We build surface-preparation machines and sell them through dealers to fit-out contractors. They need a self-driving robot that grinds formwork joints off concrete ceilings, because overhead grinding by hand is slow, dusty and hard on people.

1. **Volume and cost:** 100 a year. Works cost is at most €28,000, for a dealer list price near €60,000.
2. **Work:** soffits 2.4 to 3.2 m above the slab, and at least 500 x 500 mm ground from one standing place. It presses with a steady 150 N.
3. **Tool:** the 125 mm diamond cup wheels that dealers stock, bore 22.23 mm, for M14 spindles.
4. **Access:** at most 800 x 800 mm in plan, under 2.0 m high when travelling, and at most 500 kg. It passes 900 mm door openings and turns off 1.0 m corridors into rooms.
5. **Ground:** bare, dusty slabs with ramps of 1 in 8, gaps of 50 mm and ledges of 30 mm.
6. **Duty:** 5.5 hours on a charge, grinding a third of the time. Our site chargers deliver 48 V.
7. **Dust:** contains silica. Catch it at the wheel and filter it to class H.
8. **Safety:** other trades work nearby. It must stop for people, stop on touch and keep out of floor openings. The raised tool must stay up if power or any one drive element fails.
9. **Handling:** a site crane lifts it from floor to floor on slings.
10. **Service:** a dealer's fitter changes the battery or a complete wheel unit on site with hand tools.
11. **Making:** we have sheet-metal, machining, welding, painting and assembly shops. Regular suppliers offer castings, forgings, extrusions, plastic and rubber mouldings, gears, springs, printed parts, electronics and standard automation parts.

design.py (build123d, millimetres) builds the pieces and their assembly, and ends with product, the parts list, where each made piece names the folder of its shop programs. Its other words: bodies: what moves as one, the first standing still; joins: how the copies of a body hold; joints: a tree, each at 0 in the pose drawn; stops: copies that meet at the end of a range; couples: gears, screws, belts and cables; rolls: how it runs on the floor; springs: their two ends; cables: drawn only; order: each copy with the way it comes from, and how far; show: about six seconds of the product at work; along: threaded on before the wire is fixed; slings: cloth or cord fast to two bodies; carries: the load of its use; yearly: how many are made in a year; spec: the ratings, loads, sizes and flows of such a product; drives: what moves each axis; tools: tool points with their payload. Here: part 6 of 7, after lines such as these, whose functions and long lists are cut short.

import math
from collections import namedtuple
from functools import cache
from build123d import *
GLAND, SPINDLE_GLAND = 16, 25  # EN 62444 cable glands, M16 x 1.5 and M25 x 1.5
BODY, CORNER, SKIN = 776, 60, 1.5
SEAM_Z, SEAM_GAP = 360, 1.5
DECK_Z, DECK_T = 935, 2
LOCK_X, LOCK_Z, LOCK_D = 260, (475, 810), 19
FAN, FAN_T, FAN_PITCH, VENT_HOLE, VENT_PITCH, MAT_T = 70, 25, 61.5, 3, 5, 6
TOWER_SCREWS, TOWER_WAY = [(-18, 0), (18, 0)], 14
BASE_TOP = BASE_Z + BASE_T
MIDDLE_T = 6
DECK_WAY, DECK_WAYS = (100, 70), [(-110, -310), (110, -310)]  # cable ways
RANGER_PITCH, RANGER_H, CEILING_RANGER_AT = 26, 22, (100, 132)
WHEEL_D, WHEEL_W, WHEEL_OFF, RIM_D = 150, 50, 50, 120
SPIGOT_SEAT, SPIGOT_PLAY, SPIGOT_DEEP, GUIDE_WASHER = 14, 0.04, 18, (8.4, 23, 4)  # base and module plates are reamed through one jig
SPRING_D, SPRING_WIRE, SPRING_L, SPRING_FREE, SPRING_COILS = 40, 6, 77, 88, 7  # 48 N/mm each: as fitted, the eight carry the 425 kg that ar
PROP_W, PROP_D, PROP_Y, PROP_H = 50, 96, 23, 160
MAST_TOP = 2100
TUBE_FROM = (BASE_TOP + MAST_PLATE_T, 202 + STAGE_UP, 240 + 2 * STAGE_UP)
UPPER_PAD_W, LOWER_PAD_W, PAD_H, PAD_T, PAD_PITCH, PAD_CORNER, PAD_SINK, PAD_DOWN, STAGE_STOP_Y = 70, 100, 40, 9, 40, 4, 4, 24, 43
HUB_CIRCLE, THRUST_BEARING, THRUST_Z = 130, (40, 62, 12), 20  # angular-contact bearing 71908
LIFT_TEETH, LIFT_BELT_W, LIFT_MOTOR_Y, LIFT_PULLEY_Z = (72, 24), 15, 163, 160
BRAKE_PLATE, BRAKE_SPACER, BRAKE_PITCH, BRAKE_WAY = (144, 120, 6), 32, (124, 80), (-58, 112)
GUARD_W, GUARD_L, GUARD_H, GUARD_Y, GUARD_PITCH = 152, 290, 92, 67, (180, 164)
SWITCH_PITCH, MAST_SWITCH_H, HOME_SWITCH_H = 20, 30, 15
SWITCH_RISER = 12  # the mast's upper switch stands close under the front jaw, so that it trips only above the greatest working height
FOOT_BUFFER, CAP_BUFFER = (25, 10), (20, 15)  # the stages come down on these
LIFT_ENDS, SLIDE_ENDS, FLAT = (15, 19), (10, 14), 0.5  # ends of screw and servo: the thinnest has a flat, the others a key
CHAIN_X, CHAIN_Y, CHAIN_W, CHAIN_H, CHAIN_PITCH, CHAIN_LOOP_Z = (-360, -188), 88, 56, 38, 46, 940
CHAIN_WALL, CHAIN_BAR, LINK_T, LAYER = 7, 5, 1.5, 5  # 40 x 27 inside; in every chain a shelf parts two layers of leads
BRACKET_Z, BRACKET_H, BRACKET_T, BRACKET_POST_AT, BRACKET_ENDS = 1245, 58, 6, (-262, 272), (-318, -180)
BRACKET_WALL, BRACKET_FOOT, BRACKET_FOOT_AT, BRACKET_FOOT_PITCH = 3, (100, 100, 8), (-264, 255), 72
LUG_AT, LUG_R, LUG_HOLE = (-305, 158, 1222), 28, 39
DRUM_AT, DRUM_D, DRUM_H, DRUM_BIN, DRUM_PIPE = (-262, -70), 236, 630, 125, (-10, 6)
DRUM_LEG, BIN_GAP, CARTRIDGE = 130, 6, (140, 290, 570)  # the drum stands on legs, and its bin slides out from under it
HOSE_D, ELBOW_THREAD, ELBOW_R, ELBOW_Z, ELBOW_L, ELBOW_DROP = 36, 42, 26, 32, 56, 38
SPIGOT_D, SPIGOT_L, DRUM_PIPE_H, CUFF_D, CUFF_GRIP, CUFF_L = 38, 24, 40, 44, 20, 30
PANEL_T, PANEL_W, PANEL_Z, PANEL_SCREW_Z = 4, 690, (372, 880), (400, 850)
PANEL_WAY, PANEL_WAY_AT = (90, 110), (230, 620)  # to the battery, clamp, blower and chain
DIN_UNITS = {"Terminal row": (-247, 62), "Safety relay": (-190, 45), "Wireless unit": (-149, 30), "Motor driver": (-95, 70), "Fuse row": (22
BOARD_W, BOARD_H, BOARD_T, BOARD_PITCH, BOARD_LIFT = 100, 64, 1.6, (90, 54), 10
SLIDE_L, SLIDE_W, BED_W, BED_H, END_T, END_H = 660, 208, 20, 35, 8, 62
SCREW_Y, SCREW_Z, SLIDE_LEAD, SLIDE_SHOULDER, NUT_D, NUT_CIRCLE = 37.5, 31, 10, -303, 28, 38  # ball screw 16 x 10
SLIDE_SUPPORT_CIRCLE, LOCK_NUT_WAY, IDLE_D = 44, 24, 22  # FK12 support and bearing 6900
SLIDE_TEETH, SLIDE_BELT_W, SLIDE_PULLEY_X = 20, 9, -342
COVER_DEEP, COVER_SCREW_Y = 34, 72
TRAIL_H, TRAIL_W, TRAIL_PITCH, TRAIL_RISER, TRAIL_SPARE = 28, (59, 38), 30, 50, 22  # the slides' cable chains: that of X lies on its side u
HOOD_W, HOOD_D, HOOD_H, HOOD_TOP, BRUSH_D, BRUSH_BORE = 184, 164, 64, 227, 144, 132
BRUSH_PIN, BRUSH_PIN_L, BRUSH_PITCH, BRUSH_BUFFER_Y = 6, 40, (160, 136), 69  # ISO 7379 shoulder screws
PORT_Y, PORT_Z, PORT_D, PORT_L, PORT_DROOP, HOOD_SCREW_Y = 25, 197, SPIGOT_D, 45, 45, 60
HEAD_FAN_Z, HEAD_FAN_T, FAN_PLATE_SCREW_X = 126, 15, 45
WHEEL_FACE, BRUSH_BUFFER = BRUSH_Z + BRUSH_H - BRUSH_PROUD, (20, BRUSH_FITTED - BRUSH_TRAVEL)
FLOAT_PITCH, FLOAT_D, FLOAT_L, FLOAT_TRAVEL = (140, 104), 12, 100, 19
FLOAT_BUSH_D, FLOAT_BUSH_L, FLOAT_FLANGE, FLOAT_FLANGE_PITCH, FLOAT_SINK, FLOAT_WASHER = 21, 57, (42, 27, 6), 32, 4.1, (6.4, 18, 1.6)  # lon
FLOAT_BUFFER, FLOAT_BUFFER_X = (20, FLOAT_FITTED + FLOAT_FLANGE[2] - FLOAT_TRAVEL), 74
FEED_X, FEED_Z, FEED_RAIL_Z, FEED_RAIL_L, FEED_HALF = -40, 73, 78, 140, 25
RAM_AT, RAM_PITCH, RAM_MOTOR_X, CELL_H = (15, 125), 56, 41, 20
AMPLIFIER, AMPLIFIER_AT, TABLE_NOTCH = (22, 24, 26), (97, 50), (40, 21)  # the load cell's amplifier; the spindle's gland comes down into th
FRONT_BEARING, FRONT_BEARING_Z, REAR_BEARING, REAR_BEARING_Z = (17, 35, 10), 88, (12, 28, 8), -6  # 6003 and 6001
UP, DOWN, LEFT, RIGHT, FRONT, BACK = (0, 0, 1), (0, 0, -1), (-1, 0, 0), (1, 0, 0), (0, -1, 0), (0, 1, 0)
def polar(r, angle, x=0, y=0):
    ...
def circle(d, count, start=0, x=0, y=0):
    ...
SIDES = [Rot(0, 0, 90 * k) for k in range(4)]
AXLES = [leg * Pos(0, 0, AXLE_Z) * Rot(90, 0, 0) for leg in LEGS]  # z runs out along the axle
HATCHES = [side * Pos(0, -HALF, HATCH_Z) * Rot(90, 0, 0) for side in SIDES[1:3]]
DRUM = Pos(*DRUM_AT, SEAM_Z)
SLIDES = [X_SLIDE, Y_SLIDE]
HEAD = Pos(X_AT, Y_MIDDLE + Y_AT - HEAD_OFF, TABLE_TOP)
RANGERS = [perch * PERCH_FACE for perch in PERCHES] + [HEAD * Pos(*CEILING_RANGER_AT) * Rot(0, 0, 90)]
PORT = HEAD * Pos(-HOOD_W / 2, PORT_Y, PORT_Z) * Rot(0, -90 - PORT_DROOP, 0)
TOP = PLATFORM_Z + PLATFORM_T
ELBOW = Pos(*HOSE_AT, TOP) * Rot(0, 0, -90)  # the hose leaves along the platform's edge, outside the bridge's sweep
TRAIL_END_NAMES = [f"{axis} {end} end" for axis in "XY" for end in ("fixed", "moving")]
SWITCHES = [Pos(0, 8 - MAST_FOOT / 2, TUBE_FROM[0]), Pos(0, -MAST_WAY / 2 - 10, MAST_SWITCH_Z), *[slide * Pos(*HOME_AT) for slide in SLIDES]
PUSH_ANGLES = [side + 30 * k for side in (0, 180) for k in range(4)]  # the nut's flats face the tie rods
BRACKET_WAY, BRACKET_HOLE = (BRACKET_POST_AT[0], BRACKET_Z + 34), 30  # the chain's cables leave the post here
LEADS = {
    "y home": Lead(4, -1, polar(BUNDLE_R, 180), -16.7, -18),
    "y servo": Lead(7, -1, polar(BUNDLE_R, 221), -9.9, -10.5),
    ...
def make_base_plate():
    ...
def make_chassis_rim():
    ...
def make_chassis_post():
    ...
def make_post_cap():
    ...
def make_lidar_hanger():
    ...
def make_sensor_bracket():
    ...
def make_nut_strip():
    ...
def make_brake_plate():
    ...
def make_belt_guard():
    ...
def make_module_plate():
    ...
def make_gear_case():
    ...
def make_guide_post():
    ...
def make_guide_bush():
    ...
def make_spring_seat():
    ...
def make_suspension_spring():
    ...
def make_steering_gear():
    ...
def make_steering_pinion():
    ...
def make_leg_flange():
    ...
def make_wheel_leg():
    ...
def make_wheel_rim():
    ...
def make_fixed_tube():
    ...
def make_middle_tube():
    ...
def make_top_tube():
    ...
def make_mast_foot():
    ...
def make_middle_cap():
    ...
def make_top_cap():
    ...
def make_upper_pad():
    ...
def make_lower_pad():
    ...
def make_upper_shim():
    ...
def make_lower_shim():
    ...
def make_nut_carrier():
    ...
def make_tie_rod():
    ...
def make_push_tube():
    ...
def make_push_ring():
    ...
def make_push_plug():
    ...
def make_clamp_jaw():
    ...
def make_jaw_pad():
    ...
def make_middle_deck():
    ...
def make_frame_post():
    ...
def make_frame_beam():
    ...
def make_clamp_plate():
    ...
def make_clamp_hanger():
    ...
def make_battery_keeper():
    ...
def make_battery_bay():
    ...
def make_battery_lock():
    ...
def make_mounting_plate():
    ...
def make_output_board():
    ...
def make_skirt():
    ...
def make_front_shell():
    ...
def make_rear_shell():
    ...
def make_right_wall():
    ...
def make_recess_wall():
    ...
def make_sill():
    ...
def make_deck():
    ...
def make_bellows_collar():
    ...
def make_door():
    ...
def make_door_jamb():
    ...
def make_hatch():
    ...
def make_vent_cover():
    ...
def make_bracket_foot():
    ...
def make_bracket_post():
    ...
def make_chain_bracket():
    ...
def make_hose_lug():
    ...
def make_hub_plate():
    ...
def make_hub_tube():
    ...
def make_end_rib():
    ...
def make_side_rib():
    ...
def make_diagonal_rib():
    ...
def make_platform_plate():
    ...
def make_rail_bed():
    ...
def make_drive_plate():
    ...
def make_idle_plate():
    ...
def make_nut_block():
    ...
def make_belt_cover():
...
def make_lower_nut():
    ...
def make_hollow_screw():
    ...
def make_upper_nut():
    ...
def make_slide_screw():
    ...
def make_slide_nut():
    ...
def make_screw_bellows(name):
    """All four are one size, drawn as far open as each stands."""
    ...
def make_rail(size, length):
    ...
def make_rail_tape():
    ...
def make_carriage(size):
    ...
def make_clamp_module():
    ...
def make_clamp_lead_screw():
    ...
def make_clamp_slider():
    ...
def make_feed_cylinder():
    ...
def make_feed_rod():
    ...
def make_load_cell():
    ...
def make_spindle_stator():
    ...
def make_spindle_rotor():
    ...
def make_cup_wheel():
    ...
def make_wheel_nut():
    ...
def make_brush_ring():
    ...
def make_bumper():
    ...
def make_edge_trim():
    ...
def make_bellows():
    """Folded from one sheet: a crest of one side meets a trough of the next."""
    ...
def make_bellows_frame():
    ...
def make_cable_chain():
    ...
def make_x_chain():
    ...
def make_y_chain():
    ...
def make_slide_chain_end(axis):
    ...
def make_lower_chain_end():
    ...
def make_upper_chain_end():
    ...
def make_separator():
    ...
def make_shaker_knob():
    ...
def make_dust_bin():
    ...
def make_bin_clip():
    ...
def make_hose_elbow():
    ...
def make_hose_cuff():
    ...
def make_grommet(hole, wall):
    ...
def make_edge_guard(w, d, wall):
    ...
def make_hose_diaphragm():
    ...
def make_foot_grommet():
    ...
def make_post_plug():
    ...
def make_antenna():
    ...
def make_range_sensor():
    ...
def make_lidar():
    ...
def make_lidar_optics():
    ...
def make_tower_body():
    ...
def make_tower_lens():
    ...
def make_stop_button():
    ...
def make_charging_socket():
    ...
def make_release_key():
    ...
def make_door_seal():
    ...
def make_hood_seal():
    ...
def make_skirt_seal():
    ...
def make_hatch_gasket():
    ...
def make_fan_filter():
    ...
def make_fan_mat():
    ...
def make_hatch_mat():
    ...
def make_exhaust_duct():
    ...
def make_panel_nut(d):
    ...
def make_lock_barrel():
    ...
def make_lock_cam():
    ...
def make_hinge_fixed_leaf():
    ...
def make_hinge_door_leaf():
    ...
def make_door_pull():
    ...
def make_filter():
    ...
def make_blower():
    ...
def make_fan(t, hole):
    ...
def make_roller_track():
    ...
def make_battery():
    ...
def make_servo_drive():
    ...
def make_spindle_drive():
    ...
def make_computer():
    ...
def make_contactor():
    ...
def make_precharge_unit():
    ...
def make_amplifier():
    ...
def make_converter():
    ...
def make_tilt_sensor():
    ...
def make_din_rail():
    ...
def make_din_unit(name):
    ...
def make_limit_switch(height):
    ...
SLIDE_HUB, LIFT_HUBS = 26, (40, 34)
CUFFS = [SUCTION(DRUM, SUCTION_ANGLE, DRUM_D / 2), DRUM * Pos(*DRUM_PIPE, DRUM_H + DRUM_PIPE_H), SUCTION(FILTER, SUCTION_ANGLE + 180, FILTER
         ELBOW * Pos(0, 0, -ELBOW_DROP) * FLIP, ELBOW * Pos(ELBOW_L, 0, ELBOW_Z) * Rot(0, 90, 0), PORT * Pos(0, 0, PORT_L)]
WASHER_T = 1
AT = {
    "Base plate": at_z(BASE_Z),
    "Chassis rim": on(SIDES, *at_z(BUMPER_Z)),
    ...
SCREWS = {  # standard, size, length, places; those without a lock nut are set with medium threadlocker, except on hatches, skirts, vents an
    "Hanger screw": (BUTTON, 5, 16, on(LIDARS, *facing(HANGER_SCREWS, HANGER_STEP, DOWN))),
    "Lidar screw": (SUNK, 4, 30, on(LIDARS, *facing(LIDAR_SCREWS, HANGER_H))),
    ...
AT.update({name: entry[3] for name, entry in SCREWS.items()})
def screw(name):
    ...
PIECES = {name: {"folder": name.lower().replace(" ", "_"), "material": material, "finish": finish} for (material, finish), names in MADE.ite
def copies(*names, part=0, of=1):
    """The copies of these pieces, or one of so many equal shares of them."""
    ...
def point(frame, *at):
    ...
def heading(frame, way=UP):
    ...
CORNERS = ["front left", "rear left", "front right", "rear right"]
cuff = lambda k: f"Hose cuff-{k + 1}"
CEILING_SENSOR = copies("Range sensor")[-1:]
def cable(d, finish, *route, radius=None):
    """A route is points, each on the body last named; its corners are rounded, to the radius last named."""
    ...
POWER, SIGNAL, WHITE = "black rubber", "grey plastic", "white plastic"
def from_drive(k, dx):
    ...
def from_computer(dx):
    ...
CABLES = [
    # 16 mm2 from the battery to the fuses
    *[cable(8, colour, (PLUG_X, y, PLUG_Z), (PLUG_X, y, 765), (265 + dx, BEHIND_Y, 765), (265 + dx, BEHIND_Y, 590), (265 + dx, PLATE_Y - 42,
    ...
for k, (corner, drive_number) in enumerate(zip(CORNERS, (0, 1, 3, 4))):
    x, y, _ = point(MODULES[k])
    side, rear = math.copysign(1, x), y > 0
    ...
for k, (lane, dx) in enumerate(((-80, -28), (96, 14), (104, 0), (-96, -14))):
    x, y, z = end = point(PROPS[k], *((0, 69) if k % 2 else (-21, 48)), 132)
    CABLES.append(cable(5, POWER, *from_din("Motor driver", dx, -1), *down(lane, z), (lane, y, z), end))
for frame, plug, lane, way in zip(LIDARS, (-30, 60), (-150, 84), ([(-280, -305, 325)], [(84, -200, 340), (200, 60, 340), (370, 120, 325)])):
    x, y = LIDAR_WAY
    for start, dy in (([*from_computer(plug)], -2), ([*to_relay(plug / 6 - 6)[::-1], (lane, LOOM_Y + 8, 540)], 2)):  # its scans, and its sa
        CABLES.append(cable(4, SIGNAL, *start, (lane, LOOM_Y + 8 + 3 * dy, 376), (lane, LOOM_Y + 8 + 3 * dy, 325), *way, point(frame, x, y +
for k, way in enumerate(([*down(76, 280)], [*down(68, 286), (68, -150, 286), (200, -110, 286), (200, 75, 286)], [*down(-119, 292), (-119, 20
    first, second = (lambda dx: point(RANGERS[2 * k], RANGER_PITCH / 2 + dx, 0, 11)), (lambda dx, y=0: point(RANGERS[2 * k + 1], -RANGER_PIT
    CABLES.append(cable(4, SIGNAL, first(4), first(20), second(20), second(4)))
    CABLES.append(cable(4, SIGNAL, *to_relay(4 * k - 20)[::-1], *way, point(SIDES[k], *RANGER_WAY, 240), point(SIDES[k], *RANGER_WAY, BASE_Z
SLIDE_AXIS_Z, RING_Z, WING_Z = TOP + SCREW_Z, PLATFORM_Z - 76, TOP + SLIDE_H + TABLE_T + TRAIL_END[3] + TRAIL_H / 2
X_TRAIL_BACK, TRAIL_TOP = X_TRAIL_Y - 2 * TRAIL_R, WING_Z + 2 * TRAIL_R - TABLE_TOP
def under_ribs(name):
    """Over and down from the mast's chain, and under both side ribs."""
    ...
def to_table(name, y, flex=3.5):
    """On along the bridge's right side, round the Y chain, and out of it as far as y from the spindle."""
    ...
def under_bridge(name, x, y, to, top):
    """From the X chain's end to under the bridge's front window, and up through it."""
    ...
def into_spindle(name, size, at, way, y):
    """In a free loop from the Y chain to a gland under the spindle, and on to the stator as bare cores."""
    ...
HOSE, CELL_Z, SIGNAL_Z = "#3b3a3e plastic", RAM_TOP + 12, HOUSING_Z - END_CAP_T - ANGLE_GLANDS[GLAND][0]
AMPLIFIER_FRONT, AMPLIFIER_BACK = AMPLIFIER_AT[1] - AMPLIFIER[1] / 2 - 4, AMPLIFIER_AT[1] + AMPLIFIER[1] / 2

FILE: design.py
CABLES += [
    cable(LEADS["x servo"].d, WHITE, *from_drive(5, -12), *under_ribs("x servo"), (-240, -118, TOP - 61), (-252, -120, TOP + 20), (-358, -122, SLIDE_AXIS_Z), (-358, SCREW_Y + 3, SLIDE_AXIS_Z), (-200, SCREW_Y, SLIDE_AXIS_Z), point(AT["Slide servo"][0], 0, 0, 105)),
    cable(LEADS["x home"].d, WHITE, *from_drive(5, -4), *under_ribs("x home")[:-1], (-290, 40, TOP - 111), (-356, 16, TOP - 86), (-358, SCREW_Y - 4, SLIDE_AXIS_Z), (-315, SCREW_Y - 4, SLIDE_AXIS_Z), point(SWITCHES[2], 40, 0, 5), point(SWITCHES[2], 15, 0, 5)),
    cable(LEADS["y servo"].d, WHITE, *from_drive(5, -2), *under_bridge("y servo", 92, -183, SCREW_Y, 7)),
    cable(LEADS["y home"].d, WHITE, *from_drive(5, 4), *under_bridge("y home", 75, -205, 1.5, 5), point(SWITCHES[3], -15, 0, 5)),
    cable(LEADS["feed"].d, WHITE, *from_drive(2, 4), *to_table("feed", -22), *[point(HEAD, *at) for at in ((106, -22, 36), (106, 92, 36), (88, RAM_AT[1] - 10, 50), (RAM_AT[0] + RAM_MOTOR_X + 19, RAM_AT[1] - 8, 52))]),
    *[lead for phase, way, y in zip("WVU", CORE_WAYS[::-1], (-148, -140, -132)) for lead in into_spindle(f"phase {phase}", SPINDLE_GLAND, SPINDLE_LEAD_AT, way, y)],
    *into_spindle("spindle signals", GLAND, SIGNAL_LEAD_AT, (0, 0), -105),
    cable(3, POWER, "head", *[point(HEAD, SIGNAL_LEAD_AT[0] - dx, y, z) for dx, y, z in ((0, -55, SIGNAL_Z + 2), (2, 7 - HOOD_D / 2, SIGNAL_Z + 12), (4, 7 - HOOD_D / 2, HEAD_FAN_Z - FAN / 2))]),  # the fan's cores branch off from the signals
    cable(LEADS["sensors"].d, WHITE, *from_computer(55), *to_table("sensors", -40), *[point(HEAD, AMPLIFIER_AT[0], y, z) for y, z in ((-40, TRAIL_TOP + LAYER - 20), (-22, 11), (AMPLIFIER_FRONT, 11))]),
    cable(4, SIGNAL, "table", *[point(HEAD, CEILING_RANGER_AT[0], y, 11) for y in (AMPLIFIER_BACK, CEILING_RANGER_AT[1] - RANGER_PITCH / 2 - 4)]),
    cable(4, SIGNAL, "cradle", *[point(HEAD, RAM_AT[0] + dx, RAM_AT[1], CELL_Z) for dx in (15, 66)], "table", *[point(HEAD, *at) for at in ((82, 102, 70), (AMPLIFIER_AT[0] - 6, 98, 18), (AMPLIFIER_AT[0] - 6, AMPLIFIER_BACK, 18))]),
    # Antistatic stretch hoses, earthed by their wire; the head's works between 400 and 900 long, the upright one, down to its lug, between 500 and 1750. Drawn smooth
    cable(HOSE_D, HOSE, "head", point(PORT, 0, 0, PORT_L), point(PORT, 0, 0, PORT_L + 50), "platform", point(ELBOW, ELBOW_L + 100, 0, ELBOW_Z + 8), point(ELBOW, ELBOW_L, 0, ELBOW_Z), radius=110),
    cable(HOSE_D, HOSE, "platform", point(ELBOW, 0, 0, -ELBOW_DROP), point(ELBOW, 0, 0, -100), "chassis", *[(LUG_AT[0], y, LUG_AT[2]) for y in (335, CHAIN_Y + 8)],
          *[point(DRUM, *DRUM_PIPE, DRUM_H + DRUM_PIPE_H + z) for z in (50, 0)], radius=80),
    cable(HOSE_D, HOSE, point(CUFFS[0]), point(CUFFS[2])),
]


# Order of assembly


def put(members, way=None, travel=30, **words):
    return {"put": members, **({"from": list(way), "travel": travel} if way else {}), **words}


def fit(name, way=UP, travel=30, part=0, of=1):
    return put(copies(name, part=part, of=of), way, travel)


def group(name, steps, way=UP, travel=30):
    return [{"group": name, "steps": steps}, put([f"@{name}"], way, travel)]


def along_axis(name, travel, part=0, of=1, way=UP):
    """Each copy comes along its own axis; those that share one go in together."""
    ways = {}
    for copy in copies(name, part=part, of=of):
        ways.setdefault(tuple(heading(AT[name][int(copy.rsplit("-", 1)[1]) - 1], way)), []).append(copy)
    return [put(members, direction, travel) for direction, members in ways.items()]


def tighten(*names, part=0, of=1):
    return [step for name in names for step in along_axis(name, SCREWS[name][2] + 2, part, of)]


def reach_in(name, travel, *moves, part=0, of=1):
    """Each copy comes sideways into the place above its hole: by its own move, or all by one."""
    places = dict(zip(copies(name), AT[name]))
    return [put([copy], path=[[travel * c for c in heading(places[copy])], list(moves[k % len(moves)])]) for k, copy in enumerate(copies(name, part=part, of=of))]


def wheel_module(k):
    share = dict(part=k, of=4)
    return group(f"{CORNERS[k]} steering", [
        put(copies("Module plate", **share)), fit("Guide bush", UP, **share), *tighten("Guide bush screw", **share),
        put(copies("Slewing outer ring", "Slewing inner ring", **share), DOWN), *tighten("Outer ring screw", **share),
        fit("Steering gear", DOWN, **share), *tighten("Gear screw", **share),
        put(copies("Steering motor", "Steering shaft", **share), UP, 50), *tighten("Steering motor screw", **share),
        fit("Steering pinion", DOWN, **share), *tighten("Pinion set screw", **share),
        *group(f"{CORNERS[k]} gear case", [put(copies("Gear case", **share)), fit("Case felt", UP, 40, **share)], DOWN, 40), *tighten("Case screw", **share),
    ], UP, 110)

def wheel_leg(k):
    share, out, inward = dict(part=k, of=4), heading(AXLES[k]), heading(AXLES[k], DOWN)
    return group(f"{CORNERS[k]} running gear", [
        put(copies("Leg flange", **share)), fit("Wheel leg", DOWN, **share),
        put(copies("Wheel drive", "Wheel hub", **share), inward, 70), *tighten("Wheel drive screw", **share),
        *group(f"{CORNERS[k]} rim and tyre", [put(copies("Wheel rim", **share)), fit("Tyre", out, WHEEL_W + 2, **share)], out, WHEEL_W), *tighten("Wheel screw", **share), fit("Hub cap", out, 5, **share),
    ], DOWN, 40)


def lidar(k):
    share = dict(part=k, of=2)
    return group(f"lidar {k + 1}", [put(copies("Lidar", "Lidar optics", **share)), fit("Lidar hanger", **share), *tighten("Lidar screw", **share)], DOWN, 40)


def lower_pads(stage):
    """They slip up into the gap between two tubes."""
    return [put([pad], DOWN, PAD_H + 5) for pad in copies("Lower shim", "Lower pad", part=stage, of=2)] + tighten("Lower pad screw", part=stage, of=2)


def upper_pads(stage):
    return along_axis("Upper shim", 10, stage, 2) + along_axis("Upper pad", 10, stage, 2) + tighten("Upper pad screw", "Stage stop screw", part=stage, of=2)


def limit_switch(name, k):
    share = k if name == "Home switch" else 0
    return [put([f"{name}-{share + 1}"], UP), *tighten("Home switch screw" if name == "Home switch" else "Mast switch screw", part=k, of=2)]


def push_on(k):
    return put([cuff(k)], heading(CUFFS[k]), CUFF_GRIP + 2)


def floor_sensors():
    return [fit("Sensor bracket", DOWN), *tighten("Sensor bracket screw"), *[put([copy], heading(place), 15) for copy, place in zip(copies("Range sensor"), RANGERS[:-1])], *tighten("Floor sensor screw")]


def hatch(k, lining):
    out, inward = heading(HATCHES[k]), heading(HATCHES[k], DOWN)
    return group(f"hatch {k + 1}", [put([f"Hatch-{k + 1}"]), fit("Hatch gasket", inward, 5, k, 2), fit(lining, inward, 5)], out, 40)


def rails(k):
    share = dict(part=k, of=2)
    return [fit("Rail bed", **share), *tighten("Bed screw", **share), fit("Slide rail", **share), *tighten("Rail screw", **share), fit("Rail tape", UP, 5, **share),
            *[put(copies("Slide carriage", part=2 * k + row, of=4), heading(SLIDES[k], LEFT), SLIDE_L) for row in (1, 0)]]


def slide_drive(k):
    share, far, near = dict(part=k, of=2), heading(SLIDES[k], RIGHT), heading(SLIDES[k], LEFT)
    return [
        *group(f"drive {k + 1}", [
            put(copies("Drive plate", **share)),
            put(copies("Slide servo", "Slide rotor", **share), far, 40), *tighten("Slide servo screw", **share), fit("Slide servo nut", near, 12, **share),
            *group(f"ball screw {k + 1}", [  # the support's lock nut is tightened here, in the open
                put(copies("Slide ball screw", "Slide nut", **share)), fit("Nut block", far, SLIDE_L, **share), *tighten("Nut screw", **share),
                fit(f"{'XY'[k]} drive bellows", near, SLIDE_L), fit(f"{'XY'[k]} idle bellows", far, SLIDE_L),
                put(copies("Slide support", "Slide support rings", **share), near, 70), put(copies("Idle bearing inner ring", "Idle bearing outer ring", **share), far, 12),
            ], far, 60), *reach_in("Slide support screw", 17, *[(0, 0, z) for z in (60, 60, -60, -60)], **share),
            put(copies("Slide screw pulley", "Slide motor pulley", **share), near), *tighten("Slide pulley set screw", **share),
            put(copies("Slide belt", **share), in_place="wound"), fit("Cover standoff", near, 10, **share),  # the belt slides on with its pulleys
        ], UP, 70),
        *tighten("Drive plate screw", **share), fit("Idle plate", far, 12, **share), *tighten("Idle plate screw", **share),
        fit("Belt cover", near, COVER_DEEP + 2, **share), *tighten("Cover screw", **share), *limit_switch("Home switch", k),
    ]


CHASSIS_STEPS = [
    put(["Base plate-1"]), fit("Chassis rim", DOWN, 20), fit("Chassis post"), fit("Post cap"), fit("Skirt seal", DOWN, 30, of=2),
    fit("Gland"), fit("Case wiper", UP, 12), fit("Guide post"), *lidar(0), *lidar(1), *tighten("Hanger screw"), *floor_sensors(),
    *[step for k in range(4) for step in wheel_module(k)], fit("Guide washer", DOWN, 5), *tighten("Guide screw"), fit("Suspension spring", UP, SPRING_L + 5), fit("Spring seat"), *tighten("Seat screw"),
    *[step for k in range(4) for step in wheel_leg(k)], *tighten("Leg screw"),
    *[put(copies("Prop cylinder", "Prop rod", part=k, of=4), DOWN, PROP_H + 40) for k in range(4)], *tighten("Prop screw"), fit("Prop foot", DOWN, 22),
]
MAST_STEPS = [
    *group("telescopic screw", [
        put(copies("Inner screw", "Lower nut", "Thrust bearing inner ring", "Thrust bearing outer ring", "Hollow screw", "Upper nut")), fit("Nut carrier", DOWN, 580), *tighten("Carrier screw"), fit("Tie rod"), *tighten("Tie rod screw", of=2),
        *group("push rod", [put(["Push tube-1"]), fit("Push ring", DOWN), fit("Push plug")], UP, 430), *reach_in("Push ring screw", 27, *[(*polar(80, 90 + angle), 0) for angle in PUSH_ANGLES]),
        put(copies("Lift support", "Lift support rings"), DOWN, 150),  # its lock nut is tightened here, in the open
    ], UP, 110), *reach_in("Lift support screw", 32, *[(x, y, 0) for x, y in circle(160, 4, 45)]),
    *group("fixed stage", [put(["Fixed tube-1"]), fit("Mast foot", DOWN), *upper_pads(0), fit("Foot buffer"), *limit_switch("Stow switch", 0)], UP, MAST_TOP - BASE_TOP), *tighten("Mast foot screw"),
    *group("middle section", [put(["Middle tube-1"]), fit("Middle cap"), fit("Cap buffer"), *upper_pads(1)], UP, MAST_TOP - TUBE_FROM[1]), *tighten("Tie rod screw", part=1, of=2), *lower_pads(0),
    *group("top section", [put(["Top tube-1"]), fit("Top cap")], UP, MAST_TOP - TUBE_FROM[2]), *tighten("Push plug screw"), *lower_pads(1),
    put(copies("Lift servo", "Lift rotor"), UP, 45), fit("Nut strip", DOWN), *tighten("Lift servo screw"), put(copies("Lift screw pulley", "Lift motor pulley"), DOWN), *reach_in("Lift pulley set screw", 60, (0, 0, -160)),
    put(["Lift belt-1"], in_place="wound"),  # the belt slides on with its pulleys
    fit("Brake spacer", DOWN), *group("screw brake", [put(["Brake plate-1"]), put(copies("Brake body", "Brake rotor"), DOWN), *tighten("Brake screw")], DOWN, 40), *tighten("Brake plate screw"),
    fit("Belt guard", DOWN, GUARD_H), *tighten("Guard screw"),
]
FRAME_STEPS = [
    *group("upper frame", [
        put(["Middle deck-1"]), fit("Frame post"), fit("Battery keeper", RIGHT, 50), fit("Frame beam"), fit("Clamp hanger", DOWN), fit("Clamp plate", DOWN), fit("Deck edge guard", UP, 10), fit("Skirt seal", DOWN, 10, 1, 2),
        put(copies("Clamp module", "Clamp lead screw", "Clamp slider"), path=[[0, 0, 1], [0, 600, 0]]), *tighten("Clamp screw"), fit("Switch standoff"), *limit_switch("Mast switch", 1),
        *[step for k, way in enumerate((BACK, FRONT)) for step in group(f"jaw {k + 1}", [put([f"Clamp jaw-{k + 1}"]), put([f"Jaw pad-{k + 1}"], way)], UP)], *tighten("Jaw screw"),
    ], UP, MAST_TOP - SEAM_Z + 10), *tighten("Middle deck screw"),
    fit("Battery bay"), fit("Roller track"), *reach_in("Track screw", 40, (300, 0, 0)),
    fit("Separator leg", UP, 12), put(copies("Separator", "Shaker knob"), UP), *tighten("Separator screw"), push_on(0), push_on(1), {"group": "suction unit", "steps": [put(["Filter-1"]), push_on(2), fit("Blower"), *tighten("Blower screw")]}, put(["@suction unit"], path=[[0, 0, 20], [0, 250, 0]]), *tighten("Vacuum screw"),
    *group("electrical plate", [
        put(["Mounting plate-1"]), fit("Plate edge guard", FRONT, 10), put(copies("Servo drive", "Spindle drive", "Computer", "Contactor", "Precharge unit", "Tilt sensor", "Mounting rail"), FRONT), fit("Converter", BACK), *tighten("Unit screw"),
        put(copies(*DIN_UNITS), FRONT), fit("Board standoff", FRONT), fit("Output board", FRONT), *tighten("Board screw"),
    ], FRONT, 60), *tighten("Mounting plate screw"),
]
COVER_STEPS = [
    fit("Hood seal", UP, MAST_TOP - SEAM_Z + 10),
    *group("hood", [
        put(["Deck-1"]), fit("Front shell", DOWN), fit("Rear shell", DOWN), fit("Right wall", RIGHT), fit("Recess wall", RIGHT), fit("Door jamb", BACK),
        fit("Shell hinge nut", BACK), *along_axis("Hatch nut", 5), fit("Sill", DOWN), fit("Bellows collar"), fit("Hose edge guard", LEFT, 10),
        fit("Vent nut", RIGHT, 5), fit("Fan filter", RIGHT), fit("Fan", RIGHT), *tighten("Fan screw"),
        fit("Tower grommet", UP, 10), put(copies("Tower body", "Tower lens"), UP), *tighten("Tower screw"), fit("Stop button", UP, 50), fit("Antenna"), fit("Charging socket", RIGHT, 35), fit("Release key", RIGHT, 50), *along_axis("Panel nut", 50),
        put(copies("Bellows", "Bellows frame"), UP), *tighten("Lower bellows screw"),
        *group("hung door", [
            put(["Door-1"]), fit("Door seal", BACK), fit("Door hinge nut", BACK), *[put(copies("Hinge fixed leaf", "Hinge door leaf", part=k, of=2), FRONT) for k in range(2)], *tighten("Door hinge screw"),
            fit("Door pull", FRONT), *tighten("Pull screw"), fit("Lock barrel", FRONT), fit("Lock nut", BACK),
        ], FRONT, 40), *tighten("Shell hinge screw"), *reach_in("Lock cam", -60, (0, 0, -500)),
    ], UP, MAST_TOP - SEAM_Z + 10), fit("Eye bolt"),
    *group("chain post", [put(["Bracket foot-1"]), fit("Bracket post"), fit("Chain bracket", FRONT), fit("Hose lug", DOWN), fit("Hose grommet", FRONT, 15), fit("Bracket grommet", FRONT, 15), fit("Foot grommet", DOWN, 15), fit("Post plug", UP, 10)]), *tighten("Bracket screw"),
    fit("Battery", RIGHT, 260), put(["Battery catch-1"], path=[[0, 0, 28], [36, 0, 0], [0, 0, -30], [60, 0, 0]]), *reach_in("Battery lock", 20, (80, 0, 0)), *reach_in("Battery lock screw", 40, (80, 0, 0)), *tighten("Keeper screw"),
    *hatch(0, "Hatch mat"), *hatch(1, "Exhaust duct"), *tighten("Hatch screw"), fit("Fan mat", LEFT, 10), fit("Vent cover", LEFT), *tighten("Vent screw"),
    *group("bin", [put(["Dust bin-1"]), fit("Bin clip", LEFT)], LEFT, DRUM_D + 20),
    *[put([skirt], heading(side, (-1, -1, 0)), 40) for skirt, side in zip(copies("Skirt"), SIDES)], *tighten("Skirt screw"), fit("Bumper", DOWN),
]
HEAD_STEPS = [
    *group("feed guide", [put(["Head table-1"]), fit("Feed upright"), *tighten("Upright screw"), fit("Feed rail", FRONT), *tighten("Feed rail screw"), put(copies("Feed cylinder", "Feed rod"), UP), *tighten("Feed cylinder screw"), fit("Load cell"), put(CEILING_SENSOR, UP), *tighten("Range sensor screw"), fit("Cell amplifier"), *tighten("Amplifier screw"), fit("Chain standoff")]),
    *tighten("Carriage screw", "Block screw", part=1, of=2),
    *group("grinding head", [
        put(["Feed cradle-1"]), fit("Feed web", BACK), fit("Feed carriage", BACK), fit("Feed web washer", FRONT, 5), *tighten("Feed web screw"),
        fit("Float bush", UP, FLOAT_BUSH_L), *tighten("Float bush screw"), fit("Float buffer"), fit("Float spring"),
        *group("spindle motor", [
            put(["Spindle housing-1"]), fit("Spindle stator", DOWN, 50), fit("Wave washer", DOWN, 110),
            *group("rotor and shaft", [put(["Spindle shaft-1"]), fit("Spindle rotor", DOWN, 50), put(copies("Front bearing inner ring", "Front bearing outer ring"), UP, 70), put(copies("Rear bearing inner ring", "Rear bearing outer ring"), DOWN, 30)], DOWN, 160),
            fit("Spindle cap", DOWN, 30), *tighten("Spindle cap screw"), fit("Signal gland", DOWN, 10), fit("Angle gland", DOWN, 10), fit("Head plate", UP, 75), *tighten("Housing screw"),
        ], UP, 80), fit("Float post", DOWN, FLOAT_L + 5), fit("Float washer", DOWN, 5), *tighten("Float stop screw", "Float post screw"),
        fit("Drive ring", UP, 60), fit("Cup wheel"), fit("Wheel nut"),
        fit("Brush buffer"), fit("Brush spring"), fit("Brush plate"), fit("Brush pin", UP, BRUSH_PIN_L + 12), fit("Brush ring"),
        *group("shroud", [put(["Dust hood-1"]), fit("Hose port", LEFT), push_on(5)], UP, 90), *tighten("Hood screw"),
        *group("motor fan", [put(["Fan plate-1"]), fit("Spindle fan", BACK), *tighten("Spindle fan screw"), fit("Spindle fan nut", BACK, 12)], FRONT, 40), *tighten("Fan plate screw"),
    ], UP, 120), *tighten("Load cell screw"),
]
PLATFORM_STEPS = [
    *group("truss", [put(["Hub plate-1"]), fit("Hub tube"), *[fit(name) for name in ("End rib", "Side rib", "Diagonal rib")], fit("Platform plate"), fit("Hose elbow", UP, 45), fit("Elbow nut", DOWN, 40), push_on(3), push_on(4), *rails(0)]),
    *tighten("Platform screw"), *reach_in("Upper bellows screw", 20, *[(x, y, 0) for x, y in circle(600, 4)]), *slide_drive(0), fit("Edge trim", UP, 80),
    *group("cross slide", [put(["Bridge-1"]), *rails(1), put(copies("X chain", *TRAIL_END_NAMES[:2]), DOWN, 10), *tighten("X chain screw", part=1, of=2)]),
    *tighten("Carriage screw", "Block screw", "X chain screw", of=2), *slide_drive(1), *HEAD_STEPS, put(copies("Y chain", *TRAIL_END_NAMES[2:]), RIGHT, 40), *tighten("Y chain screw"),
    put(copies("Cable chain", "Lower chain end", "Upper chain end"), in_place="threaded"), *tighten("Lower chain screw", "Upper chain screw"),  # it is hung in by hand with its cables
]


if __name__ == "__main__":
    assembly = Compound(children=[
        AT["Base plate"][0] * make_base_plate(),  # Base plate-1
        *[place * make_chassis_rim() for place in AT["Chassis rim"]],  # Chassis rim
        *[place * make_chassis_post() for place in AT["Chassis post"]],  # Chassis post
        *[place * make_post_cap() for place in AT["Post cap"]],  # Post cap
        *[place * make_lidar_hanger() for place in AT["Lidar hanger"]],  # Lidar hanger
        *[place * make_lidar() for place in AT["Lidar"]],  # Lidar
        *[place * make_lidar_optics() for place in AT["Lidar optics"]],  # Lidar optics
        *[place * make_sensor_bracket() for place in AT["Sensor bracket"]],  # Sensor bracket
        *[place * make_range_sensor() for place in AT["Range sensor"]],  # Range sensor
        *[place * make_gland() for place in AT["Gland"]],  # Gland
        AT["Bumper"][0] * make_bumper(),  # Bumper-1
        AT["Belt guard"][0] * make_belt_guard(),  # Belt guard-1
        *[place * make_guide_post() for place in AT["Guide post"]],  # Guide post
        *[place * make_washer(*GUIDE_WASHER) for place in AT["Guide washer"]],  # Guide washer
        *[place * make_spring_seat() for place in AT["Spring seat"]],  # Spring seat
        *[place * make_suspension_spring() for place in AT["Suspension spring"]],  # Suspension spring
        *[place * make_module_plate() for place in AT["Module plate"]],  # Module plate
        *[place * make_guide_bush() for place in AT["Guide bush"]],  # Guide bush
        *[place * make_slewing_outer_ring() for place in AT["Slewing outer ring"]],  # Slewing outer ring
        *[place * make_slewing_inner_ring() for place in AT["Slewing inner ring"]],  # Slewing inner ring
        *[place * make_steering_gear() for place in AT["Steering gear"]],  # Steering gear
        *[place * make_steering_motor() for place in AT["Steering motor"]],  # Steering motor
        *[place * make_steering_shaft() for place in AT["Steering shaft"]],  # Steering shaft
        *[place * make_steering_pinion() for place in AT["Steering pinion"]],  # Steering pinion
        *[place * make_gear_case() for place in AT["Gear case"]],  # Gear case
        *[place * make_case_felt() for place in AT["Case felt"]],  # Case felt
        *[place * make_case_wiper() for place in AT["Case wiper"]],  # Case wiper
        *[place * make_leg_flange() for place in AT["Leg flange"]],  # Leg flange
        *[place * make_wheel_leg() for place in AT["Wheel leg"]],  # Wheel leg
        *[place * make_wheel_drive() for place in AT["Wheel drive"]],  # Wheel drive
        *[place * make_wheel_hub() for place in AT["Wheel hub"]],  # Wheel hub
        *[place * make_wheel_rim() for place in AT["Wheel rim"]],  # Wheel rim
        *[place * make_tyre() for place in AT["Tyre"]],  # Tyre
        *[place * make_hub_cap() for place in AT["Hub cap"]],  # Hub cap
        *[place * make_prop_cylinder() for place in AT["Prop cylinder"]],  # Prop cylinder
        *[place * make_prop_rod() for place in AT["Prop rod"]],  # Prop rod
        *[place * make_prop_foot() for place in AT["Prop foot"]],  # Prop foot
        AT["Lift support"][0] * make_lift_support(),  # Lift support-1
        AT["Lift support rings"][0] * make_lift_support_rings(),  # Lift support rings-1
        AT["Inner screw"][0] * make_inner_screw(),  # Inner screw-1
        AT["Lower nut"][0] * make_lower_nut(),  # Lower nut-1
        AT["Hollow screw"][0] * make_hollow_screw(),  # Hollow screw-1
        AT["Thrust bearing inner ring"][0] * make_bearing_ring(*THRUST_BEARING, True),  # Thrust bearing inner ring-1
        AT["Thrust bearing outer ring"][0] * make_bearing_ring(*THRUST_BEARING, False),  # Thrust bearing outer ring-1
        AT["Upper nut"][0] * make_upper_nut(),  # Upper nut-1
        AT["Nut carrier"][0] * make_nut_carrier(),  # Nut carrier-1
        *[place * make_tie_rod() for place in AT["Tie rod"]],  # Tie rod
        AT["Push ring"][0] * make_push_ring(),  # Push ring-1
        AT["Push tube"][0] * make_push_tube(),  # Push tube-1
        AT["Push plug"][0] * make_push_plug(),  # Push plug-1
        AT["Mast foot"][0] * make_mast_foot(),  # Mast foot-1
        AT["Fixed tube"][0] * make_fixed_tube(),  # Fixed tube-1
        AT["Middle tube"][0] * make_middle_tube(),  # Middle tube-1
        AT["Middle cap"][0] * make_middle_cap(),  # Middle cap-1
        AT["Top tube"][0] * make_top_tube(),  # Top tube-1
        AT["Top cap"][0] * make_top_cap(),  # Top cap-1
        *[place * make_buffer(*FOOT_BUFFER) for place in AT["Foot buffer"]],  # Foot buffer
        *[place * make_buffer(*CAP_BUFFER) for place in AT["Cap buffer"]],  # Cap buffer
        *[place * make_upper_shim() for place in AT["Upper shim"]],  # Upper shim
        *[place * make_upper_pad() for place in AT["Upper pad"]],  # Upper pad
        *[place * make_lower_shim() for place in AT["Lower shim"]],  # Lower shim
        *[place * make_lower_pad() for place in AT["Lower pad"]],  # Lower pad
        AT["Lift servo"][0] * make_lift_servo(),  # Lift servo-1
        AT["Lift rotor"][0] * make_lift_rotor(),  # Lift rotor-1
        *[place * make_nut_strip() for place in AT["Nut strip"]],  # Nut strip
        AT["Lift screw pulley"][0] * make_pulley(LIFT_TEETH[0], LIFT_BELT_W, LIFT_ENDS[0], LIFT_HUBS[0]),  # Lift screw pulley-1
        AT["Lift motor pulley"][0] * make_pulley(LIFT_TEETH[1], LIFT_BELT_W, LIFT_ENDS[1], LIFT_HUBS[1]),  # Lift motor pulley-1
        AT["Lift belt"][0] * make_belt(LIFT_TEETH, LIFT_MOTOR_Y, LIFT_BELT_W),  # Lift belt-1
        *[place * make_washer(6.4, 12, BRAKE_SPACER) for place in AT["Brake spacer"]],  # Brake spacer
        AT["Brake plate"][0] * make_brake_plate(),  # Brake plate-1
        AT["Brake body"][0] * make_brake_body(),  # Brake body-1
        AT["Brake rotor"][0] * make_brake_rotor(),  # Brake rotor-1
        AT["Stow switch"][0] * make_limit_switch(MAST_SWITCH_H),  # Stow switch-1
        AT["Mast switch"][0] * make_limit_switch(MAST_SWITCH_H),  # Mast switch-1
        *[place * make_standoff(3, SWITCH_RISER, 6) for place in AT["Switch standoff"]],  # Switch standoff
        *[place * make_limit_switch(HOME_SWITCH_H) for place in AT["Home switch"]],  # Home switch
        AT["Middle deck"][0] * make_middle_deck(),  # Middle deck-1
        *[place * make_edge_guard(*DECK_WAY, MIDDLE_T) for place in AT["Deck edge guard"]],  # Deck edge guard
        AT["Hood seal"][0] * make_hood_seal(),  # Hood seal-1
        *[place * make_skirt_seal() for place in AT["Skirt seal"]],  # Skirt seal
        *[place * make_frame_post() for place in AT["Frame post"]],  # Frame post
        *[place * make_frame_beam() for place in AT["Frame beam"]],  # Frame beam
        *[place * make_clamp_hanger() for place in AT["Clamp hanger"]],  # Clamp hanger
        AT["Clamp plate"][0] * make_clamp_plate(),  # Clamp plate-1
        AT["Clamp module"][0] * make_clamp_module(),  # Clamp module-1
        AT["Clamp lead screw"][0] * make_clamp_lead_screw(),  # Clamp lead screw-1
        *[place * make_clamp_slider() for place in AT["Clamp slider"]],  # Clamp slider
        *[place * make_clamp_jaw() for place in AT["Clamp jaw"]],  # Clamp jaw
        *[place * make_jaw_pad() for place in AT["Jaw pad"]],  # Jaw pad
        AT["Battery bay"][0] * make_battery_bay(),  # Battery bay-1
        *[place * make_roller_track() for place in AT["Roller track"]],  # Roller track
        AT["Battery"][0] * make_battery(),  # Battery-1
        AT["Battery keeper"][0] * make_battery_keeper(),  # Battery keeper-1
        AT["Battery catch"][0] * make_catch(),  # Battery catch-1
        AT["Battery lock"][0] * make_battery_lock(),  # Battery lock-1
        AT["Separator"][0] * make_separator(),  # Separator-1
        AT["Shaker knob"][0] * make_shaker_knob(),  # Shaker knob-1
        *[place * make_standoff(8, DRUM_LEG, 10) for place in AT["Separator leg"]],  # Separator leg
        AT["Dust bin"][0] * make_dust_bin(),  # Dust bin-1
        *[place * make_bin_clip() for place in AT["Bin clip"]],  # Bin clip
        AT["Filter"][0] * make_filter(),  # Filter-1
        AT["Blower"][0] * make_blower(),  # Blower-1
        *[place * make_hose_cuff() for place in AT["Hose cuff"]],  # Hose cuff
        AT["Mounting plate"][0] * make_mounting_plate(),  # Mounting plate-1
        AT["Plate edge guard"][0] * make_edge_guard(*PANEL_WAY, PANEL_T),  # Plate edge guard-1
        *[place * make_servo_drive() for place in AT["Servo drive"]],  # Servo drive
        AT["Spindle drive"][0] * make_spindle_drive(),  # Spindle drive-1
        AT["Computer"][0] * make_computer(),  # Computer-1
        AT["Contactor"][0] * make_contactor(),  # Contactor-1
        AT["Precharge unit"][0] * make_precharge_unit(),  # Precharge unit-1
        AT["Tilt sensor"][0] * make_tilt_sensor(),  # Tilt sensor-1
        AT["Mounting rail"][0] * make_din_rail(),  # Mounting rail-1
        AT["Terminal row"][0] * make_din_unit("Terminal row"),  # Terminal row-1
        AT["Safety relay"][0] * make_din_unit("Safety relay"),  # Safety relay-1
        AT["Wireless unit"][0] * make_din_unit("Wireless unit"),  # Wireless unit-1
        AT["Motor driver"][0] * make_din_unit("Motor driver"),  # Motor driver-1
        AT["Converter"][0] * make_converter(),  # Converter-1
        AT["Fuse row"][0] * make_din_unit("Fuse row"),  # Fuse row-1
        AT["Charge relay"][0] * make_din_unit("Charge relay"),  # Charge relay-1
        AT["Breaker"][0] * make_din_unit("Breaker"),  # Breaker-1
        *[place * make_standoff(3, BOARD_LIFT, 6) for place in AT["Board standoff"]],  # Board standoff
        AT["Output board"][0] * make_output_board(),  # Output board-1
        *[place * make_skirt() for place in AT["Skirt"]],  # Skirt
        AT["Front shell"][0] * make_front_shell(),  # Front shell-1
        AT["Rear shell"][0] * make_rear_shell(),  # Rear shell-1
        AT["Right wall"][0] * make_right_wall(),  # Right wall-1
        AT["Recess wall"][0] * make_recess_wall(),  # Recess wall-1
        AT["Hose edge guard"][0] * make_hose_diaphragm(),  # Hose edge guard-1
        *[place * make_sill() for place in AT["Sill"]],  # Sill
        AT["Deck"][0] * make_deck(),  # Deck-1
        AT["Bellows collar"][0] * make_bellows_collar(),  # Bellows collar-1
        AT["Bracket foot"][0] * make_bracket_foot(),  # Bracket foot-1
        AT["Bracket post"][0] * make_bracket_post(),  # Bracket post-1
        AT["Chain bracket"][0] * make_chain_bracket(),  # Chain bracket-1
        AT["Post plug"][0] * make_post_plug(),  # Post plug-1
        AT["Hose lug"][0] * make_hose_lug(),  # Hose lug-1
        AT["Hose grommet"][0] * make_grommet(LUG_HOLE, BRACKET_T),  # Hose grommet-1
        AT["Door jamb"][0] * make_door_jamb(),  # Door jamb-1
        AT["Door"][0] * make_door(),  # Door-1
        AT["Door seal"][0] * make_door_seal(),  # Door seal-1
        *[place * make_hinge_fixed_leaf() for place in AT["Hinge fixed leaf"]],  # Hinge fixed leaf
        *[place * make_hinge_door_leaf() for place in AT["Hinge door leaf"]],  # Hinge door leaf
        *[place * make_clinch_nut() for place in AT["Shell hinge nut"]],  # Shell hinge nut
        *[place * make_clinch_nut() for place in AT["Door hinge nut"]],  # Door hinge nut
        *[place * make_lock_barrel() for place in AT["Lock barrel"]],  # Lock barrel
        *[place * make_panel_nut(LOCK_D) for place in AT["Lock nut"]],  # Lock nut
        *[place * make_lock_cam() for place in AT["Lock cam"]],  # Lock cam
        AT["Door pull"][0] * make_door_pull(),  # Door pull-1
        *[place * make_hatch() for place in AT["Hatch"]],  # Hatch
        *[place * make_hatch_gasket() for place in AT["Hatch gasket"]],  # Hatch gasket
        AT["Hatch mat"][0] * make_hatch_mat(),  # Hatch mat-1
        AT["Exhaust duct"][0] * make_exhaust_duct(),  # Exhaust duct-1
        *[place * make_clinch_nut() for place in AT["Hatch nut"]],  # Hatch nut
        *[place * make_vent_cover() for place in AT["Vent cover"]],  # Vent cover
        *[place * make_fan_filter() for place in AT["Fan filter"]],  # Fan filter
        *[place * make_fan(FAN_T, 4) for place in AT["Fan"]],  # Fan
        *[place * make_fan_mat() for place in AT["Fan mat"]],  # Fan mat
        *[place * make_clinch_nut() for place in AT["Vent nut"]],  # Vent nut
        AT["Tower grommet"][0] * make_grommet(TOWER_WAY, DECK_T),  # Tower grommet-1
        AT["Bracket grommet"][0] * make_grommet(BRACKET_HOLE, BRACKET_T + BRACKET_WALL),  # Bracket grommet-1
        AT["Foot grommet"][0] * make_foot_grommet(),  # Foot grommet-1
        AT["Tower body"][0] * make_tower_body(),  # Tower body-1
        *[place * make_tower_lens() for place in AT["Tower lens"]],  # Tower lens
        AT["Stop button"][0] * make_stop_button(),  # Stop button-1
        AT["Antenna"][0] * make_antenna(),  # Antenna-1
        AT["Charging socket"][0] * make_charging_socket(),  # Charging socket-1
        AT["Release key"][0] * make_release_key(),  # Release key-1
        *[place * make_panel_nut(22) for place in AT["Panel nut"]],  # Panel nut
        *[place * make_eye_bolt() for place in AT["Eye bolt"]],  # Eye bolt
        AT["Bellows"][0] * make_bellows(),  # Bellows-1
        *[place * make_bellows_frame() for place in AT["Bellows frame"]],  # Bellows frame
        AT["Lower chain end"][0] * make_lower_chain_end(),  # Lower chain end-1
        AT["Upper chain end"][0] * make_upper_chain_end(),  # Upper chain end-1
        AT["Cable chain"][0] * make_cable_chain(),  # Cable chain-1
        AT["Hub plate"][0] * make_hub_plate(),  # Hub plate-1
        AT["Hub tube"][0] * make_hub_tube(),  # Hub tube-1
        *[place * make_end_rib() for place in AT["End rib"]],  # End rib
        *[place * make_side_rib() for place in AT["Side rib"]],  # Side rib
        *[place * make_diagonal_rib() for place in AT["Diagonal rib"]],  # Diagonal rib
        AT["Platform plate"][0] * make_platform_plate(),  # Platform plate-1
        AT["Edge trim"][0] * make_edge_trim(),  # Edge trim-1
        AT["Hose elbow"][0] * make_hose_elbow(),  # Hose elbow-1
        AT["Elbow nut"][0] * make_panel_nut(ELBOW_THREAD),  # Elbow nut-1
        *[place * make_rail_bed() for place in AT["Rail bed"]],  # Rail bed
        *[place * make_rail(15, SLIDE_L) for place in AT["Slide rail"]],  # Slide rail
        *[place * make_rail_tape() for place in AT["Rail tape"]],  # Rail tape
        *[place * make_carriage(15) for place in AT["Slide carriage"]],  # Slide carriage
        *[place * make_drive_plate() for place in AT["Drive plate"]],  # Drive plate
        *[place * make_idle_plate() for place in AT["Idle plate"]],  # Idle plate
        *[place * make_slide_support() for place in AT["Slide support"]],  # Slide support
        *[place * make_slide_support_rings() for place in AT["Slide support rings"]],  # Slide support rings
        *[place * make_slide_screw() for place in AT["Slide ball screw"]],  # Slide ball screw
        *[place * make_slide_nut() for place in AT["Slide nut"]],  # Slide nut
        *[place * make_nut_block() for place in AT["Nut block"]],  # Nut block
        AT["X drive bellows"][0] * make_screw_bellows("X drive bellows"),  # X drive bellows-1
        AT["X idle bellows"][0] * make_screw_bellows("X idle bellows"),  # X idle bellows-1
        AT["Y drive bellows"][0] * make_screw_bellows("Y drive bellows"),  # Y drive bellows-1
        AT["Y idle bellows"][0] * make_screw_bellows("Y idle bellows"),  # Y idle bellows-1
        *[place * make_bearing_ring(10, IDLE_D, 6, True) for place in AT["Idle bearing inner ring"]],  # Idle bearing inner ring
        *[place * make_bearing_ring(10, IDLE_D, 6, False) for place in AT["Idle bearing outer ring"]],  # Idle bearing outer ring
        *[place * make_slide_servo() for place in AT["Slide servo"]],  # Slide servo
        *[place * make_slide_rotor() for place in AT["Slide rotor"]],  # Slide rotor
        *[place * make_lock_nut(5) for place in AT["Slide servo nut"]],  # Slide servo nut
        *[place * make_pulley(SLIDE_TEETH, SLIDE_BELT_W, SLIDE_ENDS[0], SLIDE_HUB) for place in AT["Slide screw pulley"]],  # Slide screw pulley
        *[place * make_pulley(SLIDE_TEETH, SLIDE_BELT_W, SLIDE_ENDS[1], SLIDE_HUB) for place in AT["Slide motor pulley"]],  # Slide motor pulley
        *[place * make_belt((SLIDE_TEETH,) * 2, 2 * SCREW_Y, SLIDE_BELT_W) for place in AT["Slide belt"]],  # Slide belt
        *[place * make_standoff(4, COVER_DEEP - SKIN, 8) for place in AT["Cover standoff"]],  # Cover standoff
        *[place * make_belt_cover() for place in AT["Belt cover"]],  # Belt cover
        AT["Bridge"][0] * make_bridge(),  # Bridge-1
        AT["X chain"][0] * make_x_chain(),  # X chain-1
        AT["Y chain"][0] * make_y_chain(),  # Y chain-1
        AT["X fixed end"][0] * make_slide_chain_end("X"),  # X fixed end-1
        AT["X moving end"][0] * make_slide_chain_end("X"),  # X moving end-1
        AT["Y fixed end"][0] * make_slide_chain_end("Y"),  # Y fixed end-1
        AT["Y moving end"][0] * make_slide_chain_end("Y"),  # Y moving end-1
        *[place * make_standoff(4, TRAIL_RISER, 8) for place in AT["Chain standoff"]],  # Chain standoff
        AT["Head table"][0] * make_head_table(),  # Head table-1
        AT["Feed upright"][0] * make_feed_upright(),  # Feed upright-1
        AT["Feed rail"][0] * make_rail(20, FEED_RAIL_L),  # Feed rail-1
        AT["Feed carriage"][0] * make_carriage(20),  # Feed carriage-1
        AT["Feed cylinder"][0] * make_feed_cylinder(),  # Feed cylinder-1
        AT["Feed rod"][0] * make_feed_rod(),  # Feed rod-1
        AT["Load cell"][0] * make_load_cell(),  # Load cell-1

        AT["Cell amplifier"][0] * make_amplifier(),  # Cell amplifier-1
        AT["Feed web"][0] * make_feed_web(),  # Feed web-1
        *[place * make_washer(5.3, 10, WASHER_T) for place in AT["Feed web washer"]],  # Feed web washer
        AT["Feed cradle"][0] * make_feed_cradle(),  # Feed cradle-1
        *[place * make_float_bush() for place in AT["Float bush"]],  # Float bush
        *[place * make_float_spring() for place in AT["Float spring"]],  # Float spring
        *[place * make_float_post() for place in AT["Float post"]],  # Float post
        *[place * make_washer(*FLOAT_WASHER) for place in AT["Float washer"]],  # Float washer
        *[place * make_buffer(*FLOAT_BUFFER) for place in AT["Float buffer"]],  # Float buffer
        AT["Head plate"][0] * make_head_plate(),  # Head plate-1
        AT["Dust hood"][0] * make_dust_hood(),  # Dust hood-1
        AT["Hose port"][0] * make_hose_port(),  # Hose port-1
        *[place * make_brush_pin() for place in AT["Brush pin"]],  # Brush pin
        *[place * make_brush_spring() for place in AT["Brush spring"]],  # Brush spring
        *[place * make_buffer(*BRUSH_BUFFER) for place in AT["Brush buffer"]],  # Brush buffer
        AT["Brush plate"][0] * make_brush_plate(),  # Brush plate-1
        AT["Brush ring"][0] * make_brush_ring(),  # Brush ring-1
        AT["Fan plate"][0] * make_fan_plate(),  # Fan plate-1
        AT["Spindle fan"][0] * make_fan(HEAD_FAN_T, 4.3),  # Spindle fan-1
        *[place * make_lock_nut(4) for place in AT["Spindle fan nut"]],  # Spindle fan nut
        AT["Spindle housing"][0] * make_spindle_housing(),  # Spindle housing-1
        AT["Spindle cap"][0] * make_spindle_cap(),  # Spindle cap-1
        AT["Angle gland"][0] * make_angle_gland(SPINDLE_GLAND),  # Angle gland-1
        AT["Signal gland"][0] * make_angle_gland(GLAND),  # Signal gland-1
        AT["Wave washer"][0] * make_wave_washer(),  # Wave washer-1
        AT["Spindle stator"][0] * make_spindle_stator(),  # Spindle stator-1
        AT["Spindle rotor"][0] * make_spindle_rotor(),  # Spindle rotor-1
        AT["Spindle shaft"][0] * make_spindle_shaft(),  # Spindle shaft-1
        AT["Front bearing inner ring"][0] * make_bearing_ring(*FRONT_BEARING, True),  # Front bearing inner ring-1
        AT["Front bearing outer ring"][0] * make_bearing_ring(*FRONT_BEARING, False),  # Front bearing outer ring-1
        AT["Rear bearing inner ring"][0] * make_bearing_ring(*REAR_BEARING, True),  # Rear bearing inner ring-1
        AT["Rear bearing outer ring"][0] * make_bearing_ring(*REAR_BEARING, False),  # Rear bearing outer ring-1
        AT["Drive ring"][0] * make_drive_ring(),  # Drive ring-1
        AT["Cup wheel"][0] * make_cup_wheel(),  # Cup wheel-1
        AT["Wheel nut"][0] * make_wheel_nut(),  # Wheel nut-1
        *[place * screw("Hanger screw") for place in AT["Hanger screw"]],  # Hanger screw
        *[place * screw("Lidar screw") for place in AT["Lidar screw"]],  # Lidar screw
        *[place * screw("Sensor bracket screw") for place in AT["Sensor bracket screw"]],  # Sensor bracket screw
        *[place * screw("Floor sensor screw") for place in AT["Floor sensor screw"]],  # Floor sensor screw
        *[place * screw("Range sensor screw") for place in AT["Range sensor screw"]],  # Range sensor screw
        *[place * screw("Guard screw") for place in AT["Guard screw"]],  # Guard screw
        *[place * screw("Guide screw") for place in AT["Guide screw"]],  # Guide screw
        *[place * screw("Seat screw") for place in AT["Seat screw"]],  # Seat screw
        *[place * screw("Guide bush screw") for place in AT["Guide bush screw"]],  # Guide bush screw
        *[place * screw("Outer ring screw") for place in AT["Outer ring screw"]],  # Outer ring screw
        *[place * screw("Gear screw") for place in AT["Gear screw"]],  # Gear screw
        *[place * screw("Steering motor screw") for place in AT["Steering motor screw"]],  # Steering motor screw
        *[place * screw("Pinion set screw") for place in AT["Pinion set screw"]],  # Pinion set screw
        *[place * screw("Case screw") for place in AT["Case screw"]],  # Case screw
        *[place * screw("Leg screw") for place in AT["Leg screw"]],  # Leg screw
        *[place * screw("Wheel drive screw") for place in AT["Wheel drive screw"]],  # Wheel drive screw
        *[place * screw("Wheel screw") for place in AT["Wheel screw"]],  # Wheel screw
        *[place * screw("Prop screw") for place in AT["Prop screw"]],  # Prop screw
        *[place * screw("Lift support screw") for place in AT["Lift support screw"]],  # Lift support screw
        *[place * screw("Lift servo screw") for place in AT["Lift servo screw"]],  # Lift servo screw
        *[place * screw("Lift pulley set screw") for place in AT["Lift pulley set screw"]],  # Lift pulley set screw
        *[place * screw("Brake plate screw") for place in AT["Brake plate screw"]],  # Brake plate screw
        *[place * screw("Brake screw") for place in AT["Brake screw"]],  # Brake screw
        *[place * screw("Carrier screw") for place in AT["Carrier screw"]],  # Carrier screw
        *[place * screw("Tie rod screw") for place in AT["Tie rod screw"]],  # Tie rod screw
        *[place * screw("Push ring screw") for place in AT["Push ring screw"]],  # Push ring screw
        *[place * screw("Push plug screw") for place in AT["Push plug screw"]],  # Push plug screw
        *[place * screw("Mast foot screw") for place in AT["Mast foot screw"]],  # Mast foot screw
        *[place * screw("Upper pad screw") for place in AT["Upper pad screw"]],  # Upper pad screw
        *[place * screw("Lower pad screw") for place in AT["Lower pad screw"]],  # Lower pad screw
        *[place * screw("Stage stop screw") for place in AT["Stage stop screw"]],  # Stage stop screw
        *[place * screw("Mast switch screw") for place in AT["Mast switch screw"]],  # Mast switch screw
        *[place * screw("Home switch screw") for place in AT["Home switch screw"]],  # Home switch screw
        *[place * screw("Middle deck screw") for place in AT["Middle deck screw"]],  # Middle deck screw
        *[place * screw("Clamp screw") for place in AT["Clamp screw"]],  # Clamp screw
        *[place * screw("Jaw screw") for place in AT["Jaw screw"]],  # Jaw screw
        *[place * screw("Track screw") for place in AT["Track screw"]],  # Track screw
        *[place * screw("Battery lock screw") for place in AT["Battery lock screw"]],  # Battery lock screw
        *[place * screw("Keeper screw") for place in AT["Keeper screw"]],  # Keeper screw
        *[place * screw("Separator screw") for place in AT["Separator screw"]],  # Separator screw
        *[place * screw("Vacuum screw") for place in AT["Vacuum screw"]],  # Vacuum screw
        *[place * screw("Blower screw") for place in AT["Blower screw"]],  # Blower screw
        *[place * screw("Mounting plate screw") for place in AT["Mounting plate screw"]],  # Mounting plate screw
        *[place * screw("Unit screw") for place in AT["Unit screw"]],  # Unit screw
        *[place * screw("Board screw") for place in AT["Board screw"]],  # Board screw
        *[place * screw("Skirt screw") for place in AT["Skirt screw"]],  # Skirt screw
        *[place * screw("Shell hinge screw") for place in AT["Shell hinge screw"]],  # Shell hinge screw
        *[place * screw("Door hinge screw") for place in AT["Door hinge screw"]],  # Door hinge screw
        *[place * screw("Pull screw") for place in AT["Pull screw"]],  # Pull screw
        *[place * screw("Hatch screw") for place in AT["Hatch screw"]],  # Hatch screw
        *[place * screw("Fan screw") for place in AT["Fan screw"]],  # Fan screw
        *[place * screw("Vent screw") for place in AT["Vent screw"]],  # Vent screw
        *[place * screw("Tower screw") for place in AT["Tower screw"]],  # Tower screw
        *[place * screw("Bracket screw") for place in AT["Bracket screw"]],  # Bracket screw
        *[place * screw("Lower bellows screw") for place in AT["Lower bellows screw"]],  # Lower bellows screw
        *[place * screw("Upper bellows screw") for place in AT["Upper bellows screw"]],  # Upper bellows screw
        *[place * screw("Lower chain screw") for place in AT["Lower chain screw"]],  # Lower chain screw
        *[place * screw("Upper chain screw") for place in AT["Upper chain screw"]],  # Upper chain screw
        *[place * screw("Platform screw") for place in AT["Platform screw"]],  # Platform screw
        *[place * screw("Bed screw") for place in AT["Bed screw"]],  # Bed screw
        *[place * screw("Rail screw") for place in AT["Rail screw"]],  # Rail screw
        *[place * screw("Drive plate screw") for place in AT["Drive plate screw"]],  # Drive plate screw
        *[place * screw("Idle plate screw") for place in AT["Idle plate screw"]],  # Idle plate screw
        *[place * screw("Slide support screw") for place in AT["Slide support screw"]],  # Slide support screw
        *[place * screw("Slide servo screw") for place in AT["Slide servo screw"]],  # Slide servo screw
        *[place * screw("Slide pulley set screw") for place in AT["Slide pulley set screw"]],  # Slide pulley set screw
        *[place * screw("Nut screw") for place in AT["Nut screw"]],  # Nut screw
        *[place * screw("Cover screw") for place in AT["Cover screw"]],  # Cover screw
        *[place * screw("Carriage screw") for place in AT["Carriage screw"]],  # Carriage screw
        *[place * screw("Block screw") for place in AT["Block screw"]],  # Block screw
        *[place * screw("X chain screw") for place in AT["X chain screw"]],  # X chain screw
        *[place * screw("Y chain screw") for place in AT["Y chain screw"]],  # Y chain screw
        *[place * screw("Upright screw") for place in AT["Upright screw"]],  # Upright screw
        *[place * screw("Feed rail screw") for place in AT["Feed rail screw"]],  # Feed rail screw
        *[place * screw("Feed cylinder screw") for place in AT["Feed cylinder screw"]],  # Feed cylinder screw
        *[place * screw("Feed web screw") for place in AT["Feed web screw"]],  # Feed web screw
        AT["Load cell screw"][0] * screw("Load cell screw"),  # Load cell screw-1
        *[place * screw("Amplifier screw") for place in AT["Amplifier screw"]],  # Amplifier screw
        *[place * screw("Float bush screw") for place in AT["Float bush screw"]],  # Float bush screw
        *[place * screw("Float post screw") for place in AT["Float post screw"]],  # Float post screw
        *[place * screw("Float stop screw") for place in AT["Float stop screw"]],  # Float stop screw
        *[place * screw("Fan plate screw") for place in AT["Fan plate screw"]],  # Fan plate screw
        *[place * screw("Spindle fan screw") for place in AT["Spindle fan screw"]],  # Spindle fan screw
        *[place * screw("Housing screw") for place in AT["Housing screw"]],  # Housing screw
        *[place * screw("Spindle cap screw") for place in AT["Spindle cap screw"]],  # Spindle cap screw
        *[place * screw("Hood screw") for place in AT["Hood screw"]],  # Hood screw
    ])

each = lambda places, axis, value: {f"{place} {axis}": value for place in places}

product = {
    "name": "Self-driving ceiling grinding robot",
    "yearly": 100,
    "pieces": PIECES,
